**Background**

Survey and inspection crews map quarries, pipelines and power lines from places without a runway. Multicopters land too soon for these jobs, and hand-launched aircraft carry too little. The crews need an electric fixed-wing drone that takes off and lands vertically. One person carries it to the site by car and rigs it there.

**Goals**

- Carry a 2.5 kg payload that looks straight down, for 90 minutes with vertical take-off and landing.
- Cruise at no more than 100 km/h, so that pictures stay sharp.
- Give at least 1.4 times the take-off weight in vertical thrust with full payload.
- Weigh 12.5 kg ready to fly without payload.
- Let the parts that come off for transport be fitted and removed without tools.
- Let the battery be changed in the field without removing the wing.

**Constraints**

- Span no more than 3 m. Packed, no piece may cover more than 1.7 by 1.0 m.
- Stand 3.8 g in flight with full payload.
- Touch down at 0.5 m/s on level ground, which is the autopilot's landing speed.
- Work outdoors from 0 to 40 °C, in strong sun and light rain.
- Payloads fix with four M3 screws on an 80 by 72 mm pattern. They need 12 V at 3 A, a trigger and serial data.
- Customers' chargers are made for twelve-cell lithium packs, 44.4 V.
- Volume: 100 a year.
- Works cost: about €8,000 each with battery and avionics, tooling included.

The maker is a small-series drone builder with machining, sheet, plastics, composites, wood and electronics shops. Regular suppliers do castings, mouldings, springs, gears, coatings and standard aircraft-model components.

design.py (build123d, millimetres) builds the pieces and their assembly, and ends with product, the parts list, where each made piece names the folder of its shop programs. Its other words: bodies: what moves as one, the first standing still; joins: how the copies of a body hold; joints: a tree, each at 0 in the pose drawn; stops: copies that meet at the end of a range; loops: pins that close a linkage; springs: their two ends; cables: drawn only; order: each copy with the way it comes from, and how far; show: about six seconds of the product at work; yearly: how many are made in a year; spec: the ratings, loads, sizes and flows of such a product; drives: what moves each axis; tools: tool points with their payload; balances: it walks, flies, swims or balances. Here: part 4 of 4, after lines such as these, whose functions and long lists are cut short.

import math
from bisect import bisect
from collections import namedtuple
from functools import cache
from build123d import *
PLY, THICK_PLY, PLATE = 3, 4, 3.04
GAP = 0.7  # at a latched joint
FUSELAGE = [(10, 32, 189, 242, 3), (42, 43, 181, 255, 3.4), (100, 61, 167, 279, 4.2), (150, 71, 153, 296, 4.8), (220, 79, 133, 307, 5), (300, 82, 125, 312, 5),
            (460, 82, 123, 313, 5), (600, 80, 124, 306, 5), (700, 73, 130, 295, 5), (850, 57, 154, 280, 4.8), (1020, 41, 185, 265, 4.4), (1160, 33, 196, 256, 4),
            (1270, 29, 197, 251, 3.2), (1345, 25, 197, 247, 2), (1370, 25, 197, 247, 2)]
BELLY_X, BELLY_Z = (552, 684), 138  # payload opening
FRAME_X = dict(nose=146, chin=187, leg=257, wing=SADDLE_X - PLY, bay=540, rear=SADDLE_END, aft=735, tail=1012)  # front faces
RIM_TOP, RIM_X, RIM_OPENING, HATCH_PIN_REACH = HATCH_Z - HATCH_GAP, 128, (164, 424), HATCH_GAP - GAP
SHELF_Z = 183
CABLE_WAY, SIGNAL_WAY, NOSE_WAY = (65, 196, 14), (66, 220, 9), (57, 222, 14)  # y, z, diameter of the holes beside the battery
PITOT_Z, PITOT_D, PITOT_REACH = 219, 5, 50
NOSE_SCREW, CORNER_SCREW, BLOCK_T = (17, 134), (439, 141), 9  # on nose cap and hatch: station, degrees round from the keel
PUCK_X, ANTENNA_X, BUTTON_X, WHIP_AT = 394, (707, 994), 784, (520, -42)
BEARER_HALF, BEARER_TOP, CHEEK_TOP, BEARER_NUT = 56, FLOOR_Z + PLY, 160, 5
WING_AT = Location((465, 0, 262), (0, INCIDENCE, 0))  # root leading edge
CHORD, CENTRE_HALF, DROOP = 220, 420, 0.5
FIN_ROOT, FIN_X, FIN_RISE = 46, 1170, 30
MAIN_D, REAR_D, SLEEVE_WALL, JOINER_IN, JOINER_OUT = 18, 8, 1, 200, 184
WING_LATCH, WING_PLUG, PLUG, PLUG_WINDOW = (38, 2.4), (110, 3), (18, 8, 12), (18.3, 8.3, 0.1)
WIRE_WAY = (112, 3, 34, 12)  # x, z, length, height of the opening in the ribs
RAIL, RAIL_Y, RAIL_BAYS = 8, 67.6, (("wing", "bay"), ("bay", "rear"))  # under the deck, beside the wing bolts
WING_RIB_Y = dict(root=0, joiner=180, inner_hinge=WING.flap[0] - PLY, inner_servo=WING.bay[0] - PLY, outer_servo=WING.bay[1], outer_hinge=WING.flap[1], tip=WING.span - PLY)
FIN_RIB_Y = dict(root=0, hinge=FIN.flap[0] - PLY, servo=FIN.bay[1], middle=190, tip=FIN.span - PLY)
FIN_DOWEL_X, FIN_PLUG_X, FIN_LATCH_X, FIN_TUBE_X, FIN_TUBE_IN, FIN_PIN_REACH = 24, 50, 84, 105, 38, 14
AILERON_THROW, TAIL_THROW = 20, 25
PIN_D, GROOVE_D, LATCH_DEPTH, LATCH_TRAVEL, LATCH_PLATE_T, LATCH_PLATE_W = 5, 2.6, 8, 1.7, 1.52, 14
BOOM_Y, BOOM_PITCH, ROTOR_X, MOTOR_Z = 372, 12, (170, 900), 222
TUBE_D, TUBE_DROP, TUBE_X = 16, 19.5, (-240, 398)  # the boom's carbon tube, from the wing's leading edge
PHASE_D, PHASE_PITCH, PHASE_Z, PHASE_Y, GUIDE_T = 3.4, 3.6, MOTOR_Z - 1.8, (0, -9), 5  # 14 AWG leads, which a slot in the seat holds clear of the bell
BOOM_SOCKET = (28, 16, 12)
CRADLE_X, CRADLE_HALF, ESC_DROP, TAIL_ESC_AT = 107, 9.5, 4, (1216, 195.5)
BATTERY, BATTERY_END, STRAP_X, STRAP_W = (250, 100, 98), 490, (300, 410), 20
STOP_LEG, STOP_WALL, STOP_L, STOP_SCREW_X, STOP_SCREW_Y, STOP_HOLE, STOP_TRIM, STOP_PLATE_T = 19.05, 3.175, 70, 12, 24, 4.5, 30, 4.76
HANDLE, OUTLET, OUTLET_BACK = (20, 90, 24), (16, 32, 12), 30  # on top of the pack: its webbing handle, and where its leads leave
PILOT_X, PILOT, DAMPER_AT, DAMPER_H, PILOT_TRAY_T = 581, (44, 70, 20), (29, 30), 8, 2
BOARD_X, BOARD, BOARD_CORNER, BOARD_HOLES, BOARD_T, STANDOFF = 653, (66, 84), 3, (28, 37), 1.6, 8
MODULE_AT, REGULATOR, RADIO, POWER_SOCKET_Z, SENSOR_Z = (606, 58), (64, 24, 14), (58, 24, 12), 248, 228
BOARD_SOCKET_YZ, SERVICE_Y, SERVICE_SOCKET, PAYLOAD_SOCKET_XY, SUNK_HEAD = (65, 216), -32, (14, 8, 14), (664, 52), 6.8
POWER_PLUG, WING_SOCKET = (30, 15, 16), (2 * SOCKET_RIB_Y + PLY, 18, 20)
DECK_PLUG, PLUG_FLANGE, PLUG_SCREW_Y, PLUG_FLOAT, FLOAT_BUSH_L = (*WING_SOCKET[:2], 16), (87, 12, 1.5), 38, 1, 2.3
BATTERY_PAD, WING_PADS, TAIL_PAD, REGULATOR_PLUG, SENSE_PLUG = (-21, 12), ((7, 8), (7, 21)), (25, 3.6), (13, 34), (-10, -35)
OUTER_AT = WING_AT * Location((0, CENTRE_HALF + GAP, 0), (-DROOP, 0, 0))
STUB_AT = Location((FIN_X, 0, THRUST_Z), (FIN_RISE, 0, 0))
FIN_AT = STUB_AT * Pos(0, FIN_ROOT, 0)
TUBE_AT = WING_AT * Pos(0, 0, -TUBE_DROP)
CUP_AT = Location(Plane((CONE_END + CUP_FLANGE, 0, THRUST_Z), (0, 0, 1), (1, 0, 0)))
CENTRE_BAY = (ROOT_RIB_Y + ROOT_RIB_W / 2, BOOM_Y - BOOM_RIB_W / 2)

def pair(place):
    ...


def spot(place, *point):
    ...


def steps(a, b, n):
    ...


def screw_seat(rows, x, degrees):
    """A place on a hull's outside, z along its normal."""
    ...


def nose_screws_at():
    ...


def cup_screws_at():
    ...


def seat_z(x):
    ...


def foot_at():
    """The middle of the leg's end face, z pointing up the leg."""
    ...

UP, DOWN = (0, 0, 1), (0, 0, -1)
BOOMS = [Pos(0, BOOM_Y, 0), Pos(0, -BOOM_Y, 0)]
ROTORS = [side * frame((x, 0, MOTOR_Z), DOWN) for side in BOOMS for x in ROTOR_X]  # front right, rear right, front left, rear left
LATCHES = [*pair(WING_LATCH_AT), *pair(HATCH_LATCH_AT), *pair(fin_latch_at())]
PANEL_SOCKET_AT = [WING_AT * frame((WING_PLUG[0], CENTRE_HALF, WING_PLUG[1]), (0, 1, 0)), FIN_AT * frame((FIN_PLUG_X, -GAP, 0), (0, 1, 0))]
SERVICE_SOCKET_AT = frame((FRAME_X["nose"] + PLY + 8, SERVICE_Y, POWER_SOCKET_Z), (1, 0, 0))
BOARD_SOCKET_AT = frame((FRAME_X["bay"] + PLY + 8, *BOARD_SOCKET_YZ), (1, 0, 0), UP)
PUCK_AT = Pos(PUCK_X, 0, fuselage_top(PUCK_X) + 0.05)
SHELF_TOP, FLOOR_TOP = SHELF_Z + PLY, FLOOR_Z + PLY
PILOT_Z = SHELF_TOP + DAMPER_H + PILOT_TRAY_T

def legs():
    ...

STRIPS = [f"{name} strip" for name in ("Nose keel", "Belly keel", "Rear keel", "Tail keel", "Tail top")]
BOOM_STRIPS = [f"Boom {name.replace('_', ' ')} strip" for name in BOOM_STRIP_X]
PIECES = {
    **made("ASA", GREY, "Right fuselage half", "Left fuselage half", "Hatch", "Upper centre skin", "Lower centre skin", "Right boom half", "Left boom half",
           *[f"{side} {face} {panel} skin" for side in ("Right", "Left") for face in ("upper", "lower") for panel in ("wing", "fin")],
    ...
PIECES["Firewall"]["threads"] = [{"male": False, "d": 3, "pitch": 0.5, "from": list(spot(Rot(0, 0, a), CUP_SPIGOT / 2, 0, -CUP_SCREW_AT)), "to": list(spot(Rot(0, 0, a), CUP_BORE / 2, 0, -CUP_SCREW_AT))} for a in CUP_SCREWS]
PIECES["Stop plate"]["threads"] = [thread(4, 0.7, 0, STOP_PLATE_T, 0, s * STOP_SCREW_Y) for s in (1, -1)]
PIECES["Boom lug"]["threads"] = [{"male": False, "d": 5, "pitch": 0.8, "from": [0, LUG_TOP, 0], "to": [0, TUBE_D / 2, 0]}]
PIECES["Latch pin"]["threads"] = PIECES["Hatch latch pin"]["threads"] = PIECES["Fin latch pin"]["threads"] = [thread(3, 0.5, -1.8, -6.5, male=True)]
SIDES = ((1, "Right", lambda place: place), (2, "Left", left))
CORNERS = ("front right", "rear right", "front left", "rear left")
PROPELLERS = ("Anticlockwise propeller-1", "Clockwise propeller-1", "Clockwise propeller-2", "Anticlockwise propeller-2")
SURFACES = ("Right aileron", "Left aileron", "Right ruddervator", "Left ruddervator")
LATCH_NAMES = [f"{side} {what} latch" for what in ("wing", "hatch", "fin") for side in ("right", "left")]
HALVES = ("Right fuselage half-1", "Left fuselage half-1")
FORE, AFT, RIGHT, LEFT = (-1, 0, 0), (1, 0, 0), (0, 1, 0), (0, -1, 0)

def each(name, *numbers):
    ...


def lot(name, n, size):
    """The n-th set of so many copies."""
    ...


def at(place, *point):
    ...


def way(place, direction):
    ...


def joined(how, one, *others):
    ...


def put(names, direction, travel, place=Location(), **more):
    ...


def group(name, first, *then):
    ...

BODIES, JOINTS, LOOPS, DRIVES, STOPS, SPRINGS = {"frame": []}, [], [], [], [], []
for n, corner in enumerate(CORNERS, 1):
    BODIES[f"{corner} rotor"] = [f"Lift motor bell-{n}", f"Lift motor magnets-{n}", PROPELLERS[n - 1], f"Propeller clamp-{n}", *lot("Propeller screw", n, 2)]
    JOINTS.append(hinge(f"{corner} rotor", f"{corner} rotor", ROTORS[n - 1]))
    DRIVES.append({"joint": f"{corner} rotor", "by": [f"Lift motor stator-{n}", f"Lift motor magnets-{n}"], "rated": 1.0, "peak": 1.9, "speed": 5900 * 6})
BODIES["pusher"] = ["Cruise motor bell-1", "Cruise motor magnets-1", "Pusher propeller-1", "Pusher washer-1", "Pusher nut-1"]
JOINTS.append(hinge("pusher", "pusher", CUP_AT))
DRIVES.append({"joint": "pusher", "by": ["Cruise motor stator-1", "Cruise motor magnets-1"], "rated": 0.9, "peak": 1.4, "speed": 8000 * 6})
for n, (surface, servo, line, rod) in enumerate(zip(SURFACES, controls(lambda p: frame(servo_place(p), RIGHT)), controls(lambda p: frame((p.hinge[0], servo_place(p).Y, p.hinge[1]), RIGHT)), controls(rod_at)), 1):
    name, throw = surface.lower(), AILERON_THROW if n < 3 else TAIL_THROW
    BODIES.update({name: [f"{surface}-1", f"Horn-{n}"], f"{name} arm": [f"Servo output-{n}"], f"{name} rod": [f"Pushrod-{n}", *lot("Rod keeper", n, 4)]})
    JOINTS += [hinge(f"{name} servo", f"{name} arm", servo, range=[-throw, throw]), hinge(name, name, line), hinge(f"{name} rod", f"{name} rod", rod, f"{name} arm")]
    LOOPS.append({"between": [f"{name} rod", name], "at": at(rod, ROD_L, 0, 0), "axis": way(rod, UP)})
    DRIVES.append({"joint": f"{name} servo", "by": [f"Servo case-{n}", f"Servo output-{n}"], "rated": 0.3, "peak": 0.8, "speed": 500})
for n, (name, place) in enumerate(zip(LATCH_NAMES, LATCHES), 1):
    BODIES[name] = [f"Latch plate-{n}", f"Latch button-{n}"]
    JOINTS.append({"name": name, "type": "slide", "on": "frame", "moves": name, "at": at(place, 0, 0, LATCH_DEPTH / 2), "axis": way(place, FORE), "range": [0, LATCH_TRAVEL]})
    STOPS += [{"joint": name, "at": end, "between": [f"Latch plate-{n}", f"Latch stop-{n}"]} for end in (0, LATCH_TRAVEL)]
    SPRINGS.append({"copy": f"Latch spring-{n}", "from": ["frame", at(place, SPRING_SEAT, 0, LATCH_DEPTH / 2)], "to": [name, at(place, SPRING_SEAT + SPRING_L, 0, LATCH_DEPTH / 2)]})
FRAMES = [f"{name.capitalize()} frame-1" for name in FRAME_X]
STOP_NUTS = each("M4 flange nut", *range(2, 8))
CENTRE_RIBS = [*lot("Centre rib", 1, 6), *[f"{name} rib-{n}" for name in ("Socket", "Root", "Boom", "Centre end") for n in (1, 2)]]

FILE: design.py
HINGE_LUGS = [each("Hinge lug", *numbers) for numbers in ((1, 3, 5), (2, 4, 6), (7, 9), (8, 10))]  # of each control surface
JOINS = [
    [*HALVES, "glue"],
    *[j for half in HALVES for j in joined("glue", half, *FRAMES, "Nose cap-1", "Tail cone-1", "Hatch rim-1", "Wing deck-1", "Payload plate-1", "Antenna spine-1", "Front leg bearer-1", "Rear leg bearer-1",
                                           "Front leg shoe-1", "Rear leg shoe-1", *[f"{name}-1" for name in STRIPS])],
    *joined("glue", HALVES[0], "Right root fillet-1"), *joined("glue", HALVES[1], "Left root fillet-1", "Whip antenna-1"),
    *joined("glue", "Battery floor-1", "Whip antenna-1", "Leg frame-1", "Wing frame-1", "Bay frame-1", *each("M3 flange nut", 3, 4)),
    *joined("glue", "Hatch rim-1", "Nose frame-1", "Leg frame-1", "Wing frame-1", *each("M3 flange nut", 1, 2), "M4 flange nut-1", *each("Latch housing", 3, 4)),
    *joined("glue", "Nose frame-1", "Battery socket-1", "Service socket-1", "Airspeed sensor-1"), *joined("glue", "Pitot tube-1", "Nose cap-1", "Probe holder-1"),
    *joined("glue", "Seal ledge-1", "Rear frame-1", "Rear seal-1"), ["Front seal-1", "Wing saddle-1", "glue"], *joined("press", "Wing saddle-1", *lot("Saddle bung", 1, 4)),
    ["Board socket-1", "Bay frame-1", "glue"], ["Board plug-1", "Board socket-1", "press"], ["Puck plug-1", "Satellite puck-1", "press"], ["Camera window-1", "Belly cover-1", "glue"],
    *joined("glue", "Wing deck-1", "Bay frame-1", "Rear frame-1", *each("M3 flange nut", 9, 10), *lot("M5 flange nut", 1, 4)),
    *[j for end, bay in zip(("Front", "Rear"), RAIL_BAYS) for rail in each(f"{end} deck rail", 1, 2) for j in joined("glue", rail, "Wing deck-1", *[f"{name.capitalize()} frame-1" for name in bay])],
    *joined("glue", "Payload plate-1", "Bay frame-1", "Rear frame-1", "Regulator-1", "Radio-1", "Payload socket-1", *lot("M3 flange nut", 2, 4)), *joined("glue", "Autopilot tray-1", "Autopilot-1"),
    *joined("glue", "Hatch-1", "Hatch frame-1", "Satellite puck-1", *each("Corner block", 1, 2)), *joined("glue", "Hatch frame-1", "Hatch gasket-1", "Hatch post-1", *each("Corner block", 1, 2)),
    *joined("glue", "Front leg bearer-1", "Chin frame-1", "Leg frame-1", "Battery floor-1", *lot("Bearer nut", 1, 4), *STOP_NUTS),
    *joined("glue", "Rear leg bearer-1", "Rear frame-1", "Aft frame-1", "Battery floor-1", *lot("Bearer nut", 2, 4)),
    *joined("glue", "Front leg shoe-1", *each("Leg pad", 1, 2)), *joined("glue", "Rear leg shoe-1", *each("Leg pad", 3, 4)), *[[f"Leg pad-{n + 4}", f"Leg clamp-{n}", "glue"] for n in (1, 2, 3, 4)],

    *[j for strap in each("Battery strap", 1, 2) for j in joined("tie", strap, "Battery-1", "Battery floor-1")],
    ["Battery plug-1", "Battery socket-1", "press"], *[[f"Foot-{n}", f"Leg bow-{(n + 1) // 2}", "glue"] for n in (1, 2, 3, 4)],
    *[j for n, face in enumerate(("Upper", "Lower"), 1) for j in joined("glue", f"{face} centre skin-1", f"Centre spar cap-{n}", "Centre nose strip-1", *CENTRE_RIBS)],
    *joined("glue", "Upper centre skin-1", "Lower centre skin-1", "Wing saddle-1", *lot("Centre stringer", 1, 6)),
    *[j for cap in each("Centre spar cap", 1, 2) for j in joined("glue", cap, "Middle web-1", *[f"{name}-{n}" for name in ("Root rib", "Centre spar", "Boom rib", "End web") for n in (1, 2)])],
    *[j for sleeve in ("Main sleeve-1", "Rear sleeve-1") for j in joined("glue", sleeve, *CENTRE_RIBS)],
    *joined("glue", "Middle web-1", *each("Socket rib", 1, 2), *each("Root rib", 1, 2)), *joined("glue", "Wing socket-1", *each("Socket rib", 1, 2)),
]
WING_RIBS, FIN_RIBS = [f"Wing {name.replace('_', ' ')} rib" for name in WING_RIB_Y], [f"Fin {name} rib" for name in FIN_RIB_Y]
for n, side, _ in SIDES:
    for panel, ribs in (("wing", WING_RIBS), ("fin", FIN_RIBS)):
        skins = [f"{side} {face} {panel} skin-1" for face in ("upper", "lower")]
        JOINS += [[*skins, "glue"], *[j for skin_ in skins for j in joined("glue", skin_, *[f"{name}-{n}" for name in ribs], f"{panel.capitalize()} rear spar-{n}")],
                  [f"{side} {panel} tip-1", f"{ribs[-1]}-{n}", "glue"]]
    JOINS += [
        *joined("glue", f"Centre end rib-{n}", f"Latch housing-{n}", f"Servo socket-{n}"),
        *joined("glue", f"Centre spar-{n}", f"Root rib-{n}", f"Boom rib-{n}", *each("Centre rib", n, n + 2, n + 4)), *joined("glue", f"End web-{n}", f"Boom rib-{n}", f"Centre end rib-{n}"),
        *[j for strip in each("Centre stringer", n, n + 2, n + 4) for j in joined("glue", strip, *each("Centre rib", n, n + 2, n + 4))],
        *joined("glue", f"Root rib-{n}", f"Wing dowel-{n}", *each("Wing bush", n, n + 2)), *joined("glue", f"Boom rib-{n}", *lot("Boom bush", n, 2)),
        *joined("glue", f"Wing spar-{n}", *each("Wing spar cap", n, n + 2), *[f"{name}-{n}" for name in WING_RIBS]),
        *joined("glue", f"{side} joiner box-1", f"Main joiner-{n}", f"Wing spar-{n}", *each("Wing spar cap", n, n + 2), *[f"{name}-{n}" for name in WING_RIBS[:2]]),
        *[j for k, face in ((n, "upper"), (n + 2, "lower")) for j in joined("glue", f"{side} {face} wing skin-1", f"Wing spar cap-{k}", f"{side} nose strip-1", f"{side} joiner box-1")],
        *joined("glue", f"Long stringer-{n}", f"{side} upper wing skin-1", *[f"{name}-{n}" for name in WING_RIBS[1:-1]]),
        *[j for strip in each("Short stringer", n, n + 2) for j in joined("glue", strip, f"{side} upper wing skin-1", f"Wing joiner rib-{n}")],
        *[j for name in WING_RIBS[:2] for j in joined("glue", f"{name}-{n}", f"Main joiner-{n}", f"Rear joiner-{n}")],
        *joined("glue", f"Aileron hinge rod-{n}", f"Wing inner hinge rib-{n}", f"Wing outer hinge rib-{n}"),
        *joined("glue", f"Servo tray-{n}", f"Wing inner servo rib-{n}", f"Wing outer servo rib-{n}"), [f"Servo plug-{n}", f"Wing root rib-{n}", "glue"],
        *joined("glue", f"Fin tube-{n}", *[f"{name}-{n}" for name in FIN_RIBS[:-1]]), *joined("glue", f"Fin dowel-{n}", f"Fin root rib-{n}", f"Fin hinge rib-{n}"),
        *joined("glue", f"Fin hinge rod-{n}", f"Fin hinge rib-{n}", f"Fin tip rib-{n}"), *joined("glue", f"Servo tray-{n + 2}", f"Fin hinge rib-{n}", f"Fin servo rib-{n}"),
        [f"Servo plug-{n + 2}", f"Fin root rib-{n}", "glue"], [f"Servo socket-{n + 2}", "Tail cone-1", "glue"],
        *joined("glue", f"Latch bracket-{n}", f"Latch housing-{n + 2}"), [f"Insert-{n}", f"Latch bracket-{n}", "press"],
        *joined("glue", f"Boom tube-{n}", *lot("Boom lug", n, 2), f"Controller cradle-{n}", f"Front motor seat-{n}", f"Rear motor seat-{n}"),
        *[j for k, end in ((2 * n - 1, "Front"), (2 * n, "Rear")) for j in joined("glue", f"{end} motor seat-{n}", f"Motor plate-{k}", *lot(f"{end} motor bush", n, 4))],
        [f"Boom socket-{n}", f"Controller cradle-{n}", "glue"], [f"Boom plug-{n}", f"Boom socket-{n}", "press"], [f"Right boom half-{n}", f"Left boom half-{n}", "glue"],
        *[j for half in ("Right", "Left") for j in joined("glue", f"{half} boom half-{n}", f"Front motor seat-{n}", f"Rear motor seat-{n}", *[f"{name}-{n}" for name in BOOM_STRIPS])],
        *joined("glue", f"Wing rear spar-{n}", *HINGE_LUGS[n - 1]), *joined("glue", f"Fin rear spar-{n}", *HINGE_LUGS[n + 1])]
for n, surface in enumerate(SURFACES, 1):
    JOINS += [[f"Horn-{n}", f"{surface}-1", "glue"], *joined("press", f"Pushrod-{n}", *lot("Rod keeper", n, 4))]
for n in range(1, len(LATCHES) + 1):
    JOINS += [[f"Latch button-{n}", f"Latch plate-{n}", "glue"], [f"Latch stop-{n}", f"Latch housing-{n}" if n < 5 else "Tail cone-1", "glue"]]


# ---------------------------------------------------------------- order of assembly
def motor_parts(name, n):
    return [*[f"{name} {part}-{n}" for part in ("base", "stator", "bell", "magnets")], *lot(f"{name} bearing", n, 2)]


def latch_steps(n):
    place = LATCHES[n - 1]
    return [put(f"Latch spring-{n}", AFT, 50, place), put(f"Latch plate-{n}", AFT, 50, place), put(f"Latch stop-{n}", DOWN, 35, place), put(f"Latch button-{n}", AFT, 25, place)]


def latch_group(n):
    return group(LATCH_NAMES[n - 1], f"Latch housing-{n}", *latch_steps(n))


def pressed(*numbers):
    """These latches are held open while their pins go in."""
    return {f"Latch {part}-{n}": [v * LATCH_TRAVEL for v in way(LATCHES[n - 1], FORE)] for n in numbers for part in ("plate", "button")}


def control_steps(n, place, out, rod, cap):
    """Hinges a control surface in its panel, closes the tip, and fits servo and pushrod."""
    name, in_ = SURFACES[n - 1], [-v for v in out]
    return [put(HINGE_LUGS[n - 1], AFT, 30, place),
            group(name.lower(), f"{name}-1", put(f"Horn-{n}", DOWN, 40, place)), put(f"@{name.lower()}", AFT, 90, place), put(rod, out, 560, place), put(cap, out, 30, place),
            put([f"Servo case-{n}", f"Servo output-{n}"], DOWN, 40, place), put(f"Servo cover-{n}", DOWN, 30, place), put(lot("Servo screw", n, 2), DOWN, 30, place),
            group(f"{name.lower()} rod", f"Pushrod-{n}", put(lot("Rod keeper", 2 * n - 1, 2), in_, 10, place)), put(f"@{name.lower()} rod", out, 15, place), put(lot("Rod keeper", 2 * n, 2), in_, 8, place)]


def wing_group(n, side, mirror_):
    place, out, in_ = mirror_(OUTER_AT), (0, 3 - 2 * n, 0), (0, 2 * n - 3, 0)
    return group(f"{side.lower()} wing", f"Wing spar-{n}",
                 put([f"{name}-{n}" for name in WING_RIBS[1:-1]], UP, 40, place), put(f"{side} joiner box-1", AFT, 40, place), put(f"Wing spar cap-{n}", UP, 20, place), put(f"Wing spar cap-{n + 2}", DOWN, 20, place),
                 put(f"Wing root rib-{n}", in_, 20, place), put(f"Wing tip rib-{n}", out, 20, place), put([f"Main joiner-{n}", f"Rear joiner-{n}"], in_, 220, WING_AT),
                 put([f"Latch pin-{n}", f"Servo plug-{n}"], in_, 30, place), put(f"Pin nut-{n}", out, 15, place), put(f"Wing rear spar-{n}", AFT, 70, place), put(f"Servo tray-{n}", UP, 30, place),
                 put([f"Long stringer-{n}", *each("Short stringer", n, n + 2)], (0.1, 0, 1), 20, place), put(f"{side} lower wing skin-1", DOWN, 40, place),
                 put(f"{side} nose strip-1", UP, 30, place), put(f"{side} upper wing skin-1", UP, 40, place),
                 *control_steps(n, place, out, f"Aileron hinge rod-{n}", f"{side} wing tip-1"))


def fin_group(n, side, mirror_):
    place, out, in_ = mirror_(FIN_AT), (0, 3 - 2 * n, 0), (0, 2 * n - 3, 0)
    return group(f"{side.lower()} fin", f"Fin tube-{n}",
                 put([f"{name}-{n}" for name in FIN_RIBS[1:-1]], out, 200, place), put(f"Fin root rib-{n}", in_, 50, place),
                 put([f"Fin dowel-{n}", f"Fin latch pin-{n}", f"Servo plug-{n + 2}"], in_, 50, place), put(f"Pin nut-{n + 4}", out, 8, place),
                 put(f"Fin rear spar-{n}", AFT, 60, place), put(f"Fin tip rib-{n}", out, 20, place), put(f"Servo tray-{n + 2}", UP, 30, place),
                 put(f"{side} lower fin skin-1", DOWN, 30, place), put(f"{side} upper fin skin-1", UP, 30, place),
                 *control_steps(n + 2, place, out, f"Fin hinge rod-{n}", f"{side} fin tip-1"))


def boom_group(n, side, _):
    return group(f"{side.lower()} boom", f"Boom tube-{n}",
                 put(f"Controller cradle-{n}", AFT, 360, TUBE_AT), put(f"Boom lug-{2 * n - 1}", FORE, 310, TUBE_AT), put(f"Boom lug-{2 * n}", AFT, 250, TUBE_AT),
                 put(f"Front motor seat-{n}", FORE, 60, TUBE_AT), put(f"Rear motor seat-{n}", AFT, 60, TUBE_AT),
                 put(lot("Motor plate", n, 2), DOWN, 30), put([*lot("Front motor bush", n, 4), *lot("Rear motor bush", n, 4), f"Boom socket-{n}"], UP, 40), put(f"Boom plug-{n}", UP, 20, WING_AT),
                 put(f"Speed controller-{2 * n - 1}", RIGHT, 20), put(f"Speed controller-{2 * n}", LEFT, 20), put(lot("Controller bolt", n, 2), RIGHT, 50), put(lot("Controller nut", n, 2), LEFT, 20),
                 put(f"Right boom half-{n}", RIGHT, 60), *[put(f"{name}-{n}", LEFT, 40) for name in BOOM_STRIPS], put(f"Left boom half-{n}", LEFT, 60),
                 *[put(motor_parts("Lift motor", k), DOWN, 50) for k in (2 * n - 1, 2 * n)], put([*lot("Front motor screw", n, 4), *lot("Rear motor screw", n, 4)], UP, 60))


def centre_steps(n, side, _):
    """Threads one side's ribs and webs onto the main sleeve."""
    out, bay = (0, 3 - 2 * n, 0), f"{side.lower()} bay"
    return [put(f"Root rib-{n}", out, 400), group(bay, f"Centre spar-{n}", put(each("Centre rib", n, n + 2, n + 4), UP, 40, WING_AT), put(each("Centre stringer", n, n + 2, n + 4), (0.1, 0, 1), 20, WING_AT)),
            put(f"@{bay}", out, 380), put(f"Boom rib-{n}", out, 80), put(f"End web-{n}", out, 50)]


ORDER = [
    {"put": [HALVES[0]]},
    group("skeleton", "Battery floor-1",
          put(each("M3 flange nut", 3, 4), UP, 15), put("Wing frame-1", FORE, 220), put("Bay frame-1", AFT, 170), put("Leg frame-1", FORE, 20),
          group("front bearer", "Front leg bearer-1", put(lot("Bearer nut", 1, 4), UP, 25), put(STOP_NUTS, DOWN, 25), put("Chin frame-1", FORE, 20)), put("@front bearer", FORE, 20),
          group("rear bearer", "Rear leg bearer-1", put(lot("Bearer nut", 2, 4), UP, 25), put("Rear frame-1", UP, 20), put("Aft frame-1", AFT, 20)), put("@rear bearer", AFT, 20),
          put("Battery stop-1", UP, 30), put("Stop plate-1", DOWN, 30), put(each("Stop screw", 1, 2), UP, 30),
          group("avionics", "Payload plate-1", put(lot("M3 flange nut", 2, 4), UP, 15), put([*lot("Damper", 1, 4), *lot("Standoff", 1, 4), "Regulator-1", "Radio-1", "Payload socket-1"], UP, 30),
                put(lot("Shelf screw", 1, 8), DOWN, 15), put(["Autopilot tray-1", "Power board-1"], UP, 30), put(lot("Board screw", 1, 8), UP, 20), put("Autopilot-1", UP, 30)),
          put("@avionics", UP, 130), put("Board socket-1", AFT, 40), put("Board plug-1", AFT, 30),
          group("deck", "Wing deck-1", put([*lot("M5 flange nut", 1, 4), *each("M3 flange nut", 9, 10)], DOWN, 15, WING_AT),
                put([*each("Front deck rail", 1, 2), *each("Rear deck rail", 1, 2)], DOWN, 15, WING_AT)), put("@deck", RIGHT, 180),
          put("Wing plug-1", UP, 30, WING_AT), put(each("Float bush", 1, 2), UP, 20, WING_AT), put(each("Plug screw", 1, 2), UP, 20, WING_AT), put("Seal ledge-1", FORE, 20), put("Rear seal-1", UP, 40),
          group("rim", "Hatch rim-1", put([*each("M3 flange nut", 1, 2), "M4 flange nut-1"], DOWN, 15),
                *[step for n in (3, 4) for step in (latch_group(n), put(f"@{LATCH_NAMES[n - 1]}", DOWN, 20),
                                                    group(f"bracket {n - 2}", f"Latch bracket-{n - 2}", put(f"Insert-{n - 2}", AFT, 15, LATCHES[n - 1])), put(f"@bracket {n - 2}", DOWN, 20))],
                group("nose frame", "Nose frame-1", put(["Battery socket-1", "Service socket-1"], AFT, 40), put("Airspeed sensor-1", FORE, 20)), put("@nose frame", DOWN, 30)),
          put("@rim", UP, 140), put([f"{name}-1" for name in STRIPS[:2]], DOWN, 20)),
    put("@skeleton", LEFT, 200),
    put("Rear keel strip-1", LEFT, 100), put("Tail frame-1", LEFT, 100), put([f"{name}-1" for name in STRIPS[3:]], LEFT, 100),
    group("spine", "Antenna spine-1", put([*each("Stub antenna", 1, 2), "Arming button-1"], UP, 30), put([*each("Antenna nut", 1, 2), "Button nut-1"], DOWN, 25)), put("@spine", LEFT, 110),
    group("nose", "Nose cap-1", put("Probe holder-1", AFT, 50), *[put(f"Shell screw-{n}", UP, 20, place) for n, place in enumerate(nose_screws_at(), 1)], put("Pitot tube-1", FORE, 40)), put("@nose", LEFT, 100),
    group("tail", "Tail cone-1", *latch_steps(5), *latch_steps(6), *[put(f"Servo socket-{n + 2}", UP, 20, mirror_(PANEL_SOCKET_AT[1])) for n, _, mirror_ in SIDES],
          put("Speed controller-5", DOWN, 20), put(each("Controller screw", 1, 2), DOWN, 20),
          group("cruise drive", "Firewall-1", put(motor_parts("Cruise motor", 1), AFT, 20), put(lot("Cruise motor screw", 1, 4), FORE, 30)), put("@cruise drive", AFT, 30),
          *[put(f"Firewall screw-{n}", UP, 20, place) for n, place in enumerate(cup_screws_at(), 1)]),
    put("@tail", LEFT, 100), put(HALVES[1], LEFT, 120),
    put("Right root fillet-1", RIGHT, 30), put("Left root fillet-1", LEFT, 30), put("Whip antenna-1", DOWN, 35),
    *[put(f"{name}-{n}", (0, 3 - 2 * n, 0), 25) for name in ("Bracket collar", "Bracket screw") for n in (1, 2)],
    put(["Front leg shoe-1", "Rear leg shoe-1"], DOWN, 25), put([*lot("Leg spacer", 1, 8), *lot("Leg pad", 1, 4)], DOWN, 30), put(lot("Leg bow", 1, 2), DOWN, 20),
    put(lot("Leg pad", 2, 4), DOWN, 20), put(lot("Leg clamp", 1, 4), DOWN, 20), put(lot("Leg screw", 1, 8), DOWN, 45),
    *[put(f"Foot-{n}", DOWN, 15, leg * foot_at()) for n, leg in enumerate(legs(), 1)],
    put(["Nose cover-1"], UP, 50), put(each("Cover screw", 1, 2), UP, 30),
    {"put": ["Battery-1"], "path": [[-STOP_TRIM, 0, 0], [0, 0, CHEEK_TOP + 1 - FLOOR_TOP], [RIM_OPENING[1] - 4 - BATTERY_END + STOP_TRIM, 0, 0], [0, 0, 170]]},
    put("Battery stop-2", UP, 150), put(each("Thumb screw", 1, 2), UP, 150), {"put": each("Battery strap", 1, 2), "in_place": "tied"}, {"put": ["Battery plug-1"], "path": [[25, 0, 0], [0, 0, 90]]},
    group("belly cover", "Belly cover-1", put("Camera window-1", UP, 20)), put("@belly cover", DOWN, 30), put(each("Cover screw", 3, 4), DOWN, 30),
    group("centre wing", "Main sleeve-1",
          group("middle bay", "Middle web-1", put(each("Socket rib", 1, 2), UP, 40, WING_AT)), put("@middle bay", RIGHT, 480), *[step for side in SIDES for step in centre_steps(*side)],
          put(["Centre spar cap-1", *lot("Wing bush", 1, 4), *lot("Boom bush", 1, 4)], UP, 40, WING_AT), put(["Centre spar cap-2", *each("Wing dowel", 1, 2)], DOWN, 20, WING_AT),
          put("Rear sleeve-1", RIGHT, 860), put("Wing socket-1", DOWN, 40, WING_AT), put("Centre end rib-1", RIGHT, 20), put("Centre end rib-2", LEFT, 20),
          put("Servo socket-1", RIGHT, 20), put("Servo socket-2", LEFT, 20), *[step for n in (1, 2) for step in (latch_group(n), put(f"@{LATCH_NAMES[n - 1]}", UP, 40, WING_AT))],
          put("Lower centre skin-1", DOWN, 40, WING_AT), put("Centre nose strip-1", UP, 30, WING_AT), put("Upper centre skin-1", UP, 40, WING_AT), put("Wing saddle-1", UP, 60, WING_AT), put("Front seal-1", UP, 40),
          *[step for side in SIDES for step in (boom_group(*side), put(f"@{side[1].lower()} boom", DOWN, 60, WING_AT))], put(lot("Boom bolt", 1, 4), UP, 40, WING_AT)),
    put("@centre wing", UP, 160), put(lot("Wing bolt", 1, 4), UP, 80, WING_AT), put(lot("Saddle bung", 1, 4), UP, 20, WING_AT),
    *[step for n, side, mirror_ in SIDES for step in (
        wing_group(n, side, mirror_), put(f"@{side.lower()} wing", (0, 3 - 2 * n, 0), JOINER_IN + 20, aside=pressed(n)),
        fin_group(n, side, mirror_), put(f"@{side.lower()} fin", (0, 3 - 2 * n, 0), FIN_TUBE_IN + 20, mirror_(FIN_AT), aside=pressed(n + 4)))],
    group("hatch", "Hatch frame-1", put(each("Hatch latch pin", 1, 2), DOWN, 25), put([*each("Pin nut", 3, 4), "Hatch post-1", *each("Corner block", 1, 2)], UP, 20), put("Hatch gasket-1", DOWN, 25), put("Hatch-1", UP, 40),
          *[put(f"Shell screw-{n}", UP, 20, place) for n, place in enumerate(pair(screw_seat(FUSELAGE, *CORNER_SCREW)), 3)], put("Satellite puck-1", UP, 20), put("Puck plug-1", DOWN, 40)),
    put("@hatch", UP, 60, aside=pressed(3, 4)), put("Hatch screw-1", UP, 50),
    put(list(PROPELLERS), DOWN, 30), put(lot("Propeller clamp", 1, 4), DOWN, 15), put(lot("Propeller screw", 1, 8), DOWN, 25),
    put("Pusher propeller-1", AFT, 45), put("Pusher washer-1", AFT, 30), put("Pusher nut-1", AFT, 30),
]


# ---------------------------------------------------------------- cables
RED_WIRE, BLACK_WIRE, GREY_WIRE = "#b3261e plastic", "black rubber", "#8d9096 plastic"
BOARD_TOP, PAIR_R = SHELF_TOP + STANDOFF + BOARD_T, 3.1


def cable(d, finish, *points, side=1):
    """Runs through the points, mirrored if side is -1; at each it heads from the one before to the one after."""
    run = [Vector(x, side * y, z) for x, y, z in points]
    heads = [(b - a).normalized() for a, b in zip([run[0], *run[:-1]], [*run[1:], run[-1]])]
    return {"d": d, "finish": finish, "through": [["frame", [round(v, 1) for v in p], [round(v, 3) for v in h]] for p, h in zip(run, heads)]}


def on(place, *points):
    return [tuple(spot(place, *p)) for p in points]


def pad(xy, rise, start=0):
    """Straight up from the power board."""
    return [(BOARD_X + xy[0], xy[1], BOARD_TOP + z) for z in (start, start + rise)]


def port(end, k, unit=PILOT, middle=(PILOT_X, 0, PILOT_Z), sockets=6):
    """Into a unit's k-th socket from the left, on its front (-1) or rear (1) face."""
    return [(middle[0] + end * (unit[0] / 2 + out), middle[1] + (k - (sockets + 1) / 2) * unit[1] / (sockets + 0.6), middle[2] + unit[2] / 2) for out in (6, -3)]


def regulator_port(end, k):
    return port(end, k, REGULATOR, (*MODULE_AT, SHELF_TOP), 2)


def radio_port(end, k):
    return port(end, k, RADIO, (MODULE_AT[0], -MODULE_AT[1], SHELF_TOP), 2)


def along_left(hole, rise, *names):
    return [(FRAME_X[name] + PLY / 2, -hole[0], hole[1] + rise) for name in names]


def twisted(pole):
    """One lead of the main pair, which makes two turns beside the battery."""
    turns = zip(steps(215, 455, 16), steps(0, 4 * math.pi, 16))
    return [(x, CABLE_WAY[0] + pole * PAIR_R * math.sin(a), CABLE_WAY[1] + pole * PAIR_R * math.cos(a)) for x, a in turns]


def along_span(x, z):
    """Through the centre wing in waves, whose slack lets a boom down far enough to be unplugged."""
    return [(x + 18 * (k % 2), y, z) for k, y in enumerate(steps(CENTRE_BAY[0] - 1, CENTRE_BAY[1] + 1, 8))]


def round_tube(x, degrees):
    return x, (TUBE_D / 2 + 2) * math.cos(math.radians(degrees)), (TUBE_D / 2 + 2) * math.sin(math.radians(degrees))


NOSE_TURN = {1: [(127, 8.5, 248), (113, 18, 246), (109, 32, 240), (116, 47, 231), (132, 55.5, 226)], -1: [(126, -6.5, 247), (107, 5, 241), (101, 26, 232), (110, 46, 223), (130, 55.5, 219.5)]}
TO_BOARD = {1: [(577, 64, 211), (598, 55, 219), (617, 37, 222), (629, 19, 214)], -1: [(575, 63, 226), (592, 48, 226), (606, 20, 225), (620, -3, 221), (629, -10, 212)]}
CABLES = []
for s, colour in ((1, RED_WIRE), (-1, BLACK_WIRE)):
    outlet, pole = (BATTERY_END - BATTERY[0] + OUTLET_BACK, FLOOR_TOP + BATTERY[2] + OUTLET[2] / 2), POWER_PLUG[0] / 4
    CABLES += [
        cable(6, colour, (outlet[0], 4, outlet[1]), (outlet[0] - 8, 4, outlet[1] + 1), (222, PAIR_R, 274), (182, pole, POWER_SOCKET_Z + 1), (173, pole, POWER_SOCKET_Z), side=s),
        cable(6, colour, (135, s * pole, POWER_SOCKET_Z), *NOSE_TURN[s], (FRAME_X["nose"] + PLY / 2, NOSE_WAY[0], NOSE_WAY[1] + s * PAIR_R), (160, 58, 220 + s * PAIR_R), (188, 62, 205 + s * 3.6),
              *twisted(s), *([(480, 70, 201), (503, 69, 207)] if s > 0 else [(480, 61, 199), (503, 62, 219)]), *on(BOARD_SOCKET_AT, (-s * pole, 0, -30), (-s * pole, 0, -22))),
        cable(6, colour, *on(BOARD_SOCKET_AT, (-s * pole, 0, POWER_PLUG[2])), *TO_BOARD[s], *pad((BATTERY_PAD[0], s * BATTERY_PAD[1]), 8)[::-1]),
        *[cable(4.4, colour, *pad(xy, 22), (BOARD_X + xy[0] - 5, xy[1], 229), (BOARD_X - 12, xy[1], 235), *on(WING_AT, (WIRE_WAY[0] + 20, xy[1], -22.5), (WIRE_WAY[0] + DECK_PLUG[1] / 2, xy[1], -22.5)), side=s) for xy in WING_PADS],
        cable(3.4, colour, *pad(TAIL_PAD, 6, 16), (682, 3.6, 227), (692, 3.6, 230.5), (720, 3.6, 225), (850, 2, 208), (1013, 2, 206), (1140, 2, 206), (1162, 2, 203), (1172, 2, 197), (1181, 2, 190.6), (1187, 2, 190.6), side=s),
        *[cable(d, finish, *on(WING_AT, (x, WING_SOCKET[0] / 2, z), *along_span(x, z), (x, BOOM_Y - BOOM_SOCKET[1] / 2, z)), side=s)
          for d, finish, x, z in (*[(3.4, (RED_WIRE, BLACK_WIRE)[k % 2], 105 + 4.4 * k, 2.3) for k in range(4)], (1.8, GREY_WIRE, 107, 5.3), (1.8, GREY_WIRE, 116, 5.3))],
        cable(2.5, GREY_WIRE, *on(WING_AT, (119, WING_SOCKET[0] / 2, -1), (122, 48, 1), *along_span(123, 3), (124, 372, 3), (123, 387, 3), (114, 400, 3), (112, CENTRE_HALF - PLUG[2], 3)), side=s),
        cable(2.5, GREY_WIRE, *on(OUTER_AT, (WING_PLUG[0], PLUG[2], 3), (108, 182, 3), (108, 280, 3), (108, 405, -2.5), (108, 434, -2.5)), side=s),
        cable(2.5, GREY_WIRE, *on(FIN_AT, (FIN_PLUG_X + 6, PLUG[2], -2), (60, 21, -3.5), (61, 26, -3.5), (63, 36, -3.5)), side=s),
        cable(2.5, GREY_WIRE, *on(STUB_AT, (FIN_PLUG_X, FIN_ROOT - GAP - PLUG[2], 0), (FIN_PLUG_X, 24, 0), (FIN_PLUG_X - 10, 12, 2)), (1160, 10, 232), (1013, 12, 232), (692, 30, 226), (655, 30, 222), (625, 29, 208), *port(1, 6), side=s)]
for boom_at in BOOMS:
    for k in (-1, 0, 1):
        off, fan = k * PHASE_PITCH, 21 * k
        CABLES += [
            cable(PHASE_D, BLACK_WIRE, *on(boom_at * TUBE_AT, (78, 14, off - ESC_DROP), (60, 13.4, off - 3), (30, 12.8, off), round_tube(-20, fan), round_tube(-90, fan), *[round_tube(-110 - 20 * n, fan - 22 * n) for n in range(1, 5)]),
                  *on(boom_at, (260, off, 235.8), (236, off, 229), (216, off, PHASE_Z + 0.3), (206, off, PHASE_Z), (ROTOR_X[0] + 19, off, PHASE_Z))),
            cable(PHASE_D, BLACK_WIRE, *on(boom_at * TUBE_AT, (136, -14, off - ESC_DROP), (155, -13.4, off - 3), (185, -12.8, off), round_tube(235, 180 - fan), round_tube(320, 180 - fan), round_tube(360, 202 - fan)),
                  *on(boom_at, (856, PHASE_Y[1] - off, PHASE_Z), (865, PHASE_Y[1] + 0.4 - off, PHASE_Z), (872, -5 - off, PHASE_Z), (ROTOR_X[1] - 20, -1 - off, PHASE_Z)))]
    CABLES += [cable(d, finish, *on(boom_at * WING_AT, (x, s * BOOM_SOCKET[1] / 2, -2), (x + 7, s * 12, -5.5), (x + 12, s * 13.5, -12.5)))
               for s in (1, -1) for d, finish, x in ((3.4, RED_WIRE, 97), (3.4, BLACK_WIRE, 104), (1.8, GREY_WIRE, 110))]
CABLES += [
    *[cable(3, BLACK_WIRE, (1245, y, 190.6), (1262, y, 190.6), (1310, y, 192), (1345, y, 188), (1359, y, 189), (1364.8, y, 199), (1364.8, y, 208)) for y in (-3.2, 0, 3.2)],
    cable(1.8, GREY_WIRE, (1187, 5.5, 190.6), (1181, 5.2, 190.6), (1172, 4.8, 197), (1162, 5, 204), (1013, 7, 210), (692, 12, 224), (676, 12, 222), (660, 14.5, 215), (638, 5, 207), *port(1, 4)),
    cable(3, GREY_WIRE, *pad(REGULATOR_PLUG, 6, 10), (667, 42, 219), (666, 55, 216), (659, 62, 200), *regulator_port(1, 2)),
    cable(2, GREY_WIRE, *pad(SENSE_PLUG, 5, 5), (638, -31, 210), (626, -21, 207), *port(1, 2)),
    cable(2.5, GREY_WIRE, *regulator_port(-1, 1)[::-1], (556, 50, 195), (546, 41, 201), (546, 31, 205), *port(-1, 6)),
    cable(2.5, GREY_WIRE, *radio_port(-1, 2)[::-1], (556, -50, 195), (546, -41, 201), (546, -31, 205), *port(-1, 1)),
    cable(2.5, GREY_WIRE, (PAYLOAD_SOCKET_XY[0] - 4, PAYLOAD_SOCKET_XY[1], SHELF_TOP), (658, 52, 190), (652, 53, 193), *regulator_port(1, 1)),
    cable(2.5, GREY_WIRE, *[(PAYLOAD_SOCKET_XY[0] + 4, PAYLOAD_SOCKET_XY[1], SHELF_TOP + z) for z in (0, 8)], (658, 48, 203), (640, 34, 203), (622, 19, 204), *port(1, 5)),
    cable(3, GREY_WIRE, *on(WING_AT, (WIRE_WAY[0] - DECK_PLUG[1] / 2, 16, -22.5), (WIRE_WAY[0] - 20, 16, -22.5)), (545, 16, 228), (541, 16, 217), *port(-1, 5)),
    cable(3, BLACK_WIRE, *on(PUCK_AT, (0, 0, -13), (0, 0, -20)), (383, 5, 283), (350, 24, 284), (312, 14, 280), (314, -22, 272), (336, -50, 260), (375, -64, 240), (420, -66, 224),
          *along_left(SIGNAL_WAY, 1.7, "wing"), (490, -62, 222), (506, -36, 218), (522, -2, 209), *port(-1, 4)),
    cable(2.5, GREY_WIRE, (141, -10, 225), (141, -20, 225), (135, -40, 225), (138, -53, 225), *along_left(NOSE_WAY, 3, "nose"), (190, -63, 222), *along_left(SIGNAL_WAY, -1.7, "leg", "wing"), (492, -64, 217), (512, -38, 212), (528, -11, 207), *port(-1, 3)),
    cable(3, GREY_WIRE, *on(SERVICE_SOCKET_AT, (0, 0, -14), (0, 0, -20)), (126, -40, 240), (125, -50, 227), (135, -56, 219), *along_left(NOSE_WAY, -3, "nose"), (200, -63, 203), *along_left(CABLE_WAY, 0, "leg", "wing"),
          (490, -62, 198), (512, -40, 203), (532, -20, 205), *port(-1, 2)),
    *[cable(3, "clear", (24, y / 4, PITOT_Z), (34, y / 2, PITOT_Z), (80, y, 214), (125, y, 224), (136, y, 224)) for y in (-5, 5)],
    cable(2, GREY_WIRE, (BUTTON_X, 0, seat_z(BUTTON_X) - 14), (BUTTON_X, 0, 258), (760, -6, 238), (692, -12, 224), (676, -12, 222), (660, -14.5, 215), (640, -4, 206), *port(1, 3)),
    cable(2.5, BLACK_WIRE, (ANTENNA_X[0], 0, seat_z(ANTENNA_X[0]) - 8), (ANTENNA_X[0], 0, 270), (712, -22, 240), (704, -40, 220), (688, -44, 212), (660, -52, 195), *radio_port(1, 2)),
    cable(2.5, BLACK_WIRE, (ANTENNA_X[1], 0, seat_z(ANTENNA_X[1]) - 8), (ANTENNA_X[1], 0, 240), (975, -14, 229), (850, -36, 215), (692, -48, 205), (660, -61, 194), *radio_port(1, 1)),
    cable(1.8, BLACK_WIRE, (*WHIP_AT, FLOOR_TOP + 2), (*WHIP_AT, 160), (520, -54, 190), (526, -63, 214), *along_left(SIGNAL_WAY, 0, "bay"), (555, -66, 212), (562, -64, 197), *radio_port(-1, 1))]


def spin(lift, push):
    return {**{f"{corner} rotor": lift * hand for corner, hand in zip(CORNERS, (-1, 1, 1, -1))}, "pusher": -push}


def steer(roll, pitch, yaw):
    return {"right aileron servo": roll * AILERON_THROW, "left aileron servo": roll * AILERON_THROW,
            "right ruddervator servo": (pitch + yaw) * TAIL_THROW, "left ruddervator servo": (yaw - pitch) * TAIL_THROW}


product = {
    "name": "Electric VTOL fixed-wing drone",
    "yearly": 100,
    "pieces": PIECES,
    "bodies": BODIES,
    "joins": JOINS,
    "joints": JOINTS,
    "stops": STOPS,
    "loops": LOOPS,
    "springs": SPRINGS,
    "drives": DRIVES,
    "tools": [{"on": "Payload plate-1", "at": [sum(BELLY_X) / 2, 0, SHELF_Z], "payload_kg": 2.5}],
    "balances": True,  # it flies
    # Battery, 44.4 V, 150 A steady and 240 A for 30 s; all loads at their peaks take 155 A. Its board stops only charging, and never opens in flight. Pulling the plug cuts all power.
    #   200 A anti-spark plug, a twisted 8 AWG pair low on the right side, away from the compass, and a 200 A plug to the power board, whose shunt and divider the autopilot reads.
    #   Lift, 4 x 13 A in hover (16 A on an empty pack) and 31 A at most: two 10 AWG pairs, wing plug, a 14 AWG pair through a boom plug to each of four 50 A controllers, three 14 AWG phases to each motor.
    #   With full payload, 15.5 kg, a rotor hovers at 38 N, 4550 rpm and 1.0 N m; at 5900 rpm it gives 63 N for 1.7 N m.
    #   Pusher, 27 A at most: XT60 plug, a 14 AWG pair to the tail controller, three phases outside the cone. The controllers sense the rotors by their back EMF.
    #   The autopilot touches down level at 0.5 m/s, when the bows' give leaves the pusher 10 of its 32 over the ground.
    #   Regulator, 3.5 A at most, through a 5 A fuse on the power board.
    # Regulator, 7.4 V 8 A: four servos, 1.5 A each, from the autopilot's outputs through the wing plug and the four servo plugs.
    # Regulator, 2 x 5 V 3 A: autopilot, and from its sockets radio, satellite puck, airspeed sensor and arming button. Its USB lead ends at the service socket under the hatch.
    # Regulator, 12 V 3 A: payload socket, which has trigger and serial data from the autopilot.
    # Nine outputs of the autopilot: five controllers and four servos. The arming button switches all nine off. Three coaxial leads: radio to whip and stub antennas.
    # Each grey cable holds supply, return and signal cores, and is drawn as one strand
    # The plugs at motors, servos, power board and avionics sockets are not drawn, nor the braided sleeves where leads pass a frame
    "cables": CABLES,
    "order": ORDER,
    "show": [{"move": spin(1440, 0), "seconds": 1.5, "steady": True},
             {"move": {**spin(2880, 1440), **steer(0, 1, 0)}, "seconds": 1.5, "steady": True},
             {"move": {**spin(3240, 2880), **steer(1, 0, 1)}, "seconds": 1, "steady": True},
             {"move": {**spin(3240, 4320), **steer(-1, 0, -1)}, "seconds": 1.2, "steady": True},
             {"move": {**spin(3240, 5400), **steer(0, 0, 0)}, "seconds": 0.8, "steady": True}],
    "spec": {"size": [None, 2600, None], "grams": 12500, "volts": 44.4,
             "loads": [*[{"on": f"Motor plate-{n}", "newtons": 60, "way": list(UP), "at": at(place, 0, 0, 0)} for n, place in enumerate(ROTORS, 1)],  # full thrust
                       {"on": "Firewall-1", "newtons": 45, "way": list(FORE), "at": at(CUP_AT, 0, 0, 0)}]},
}
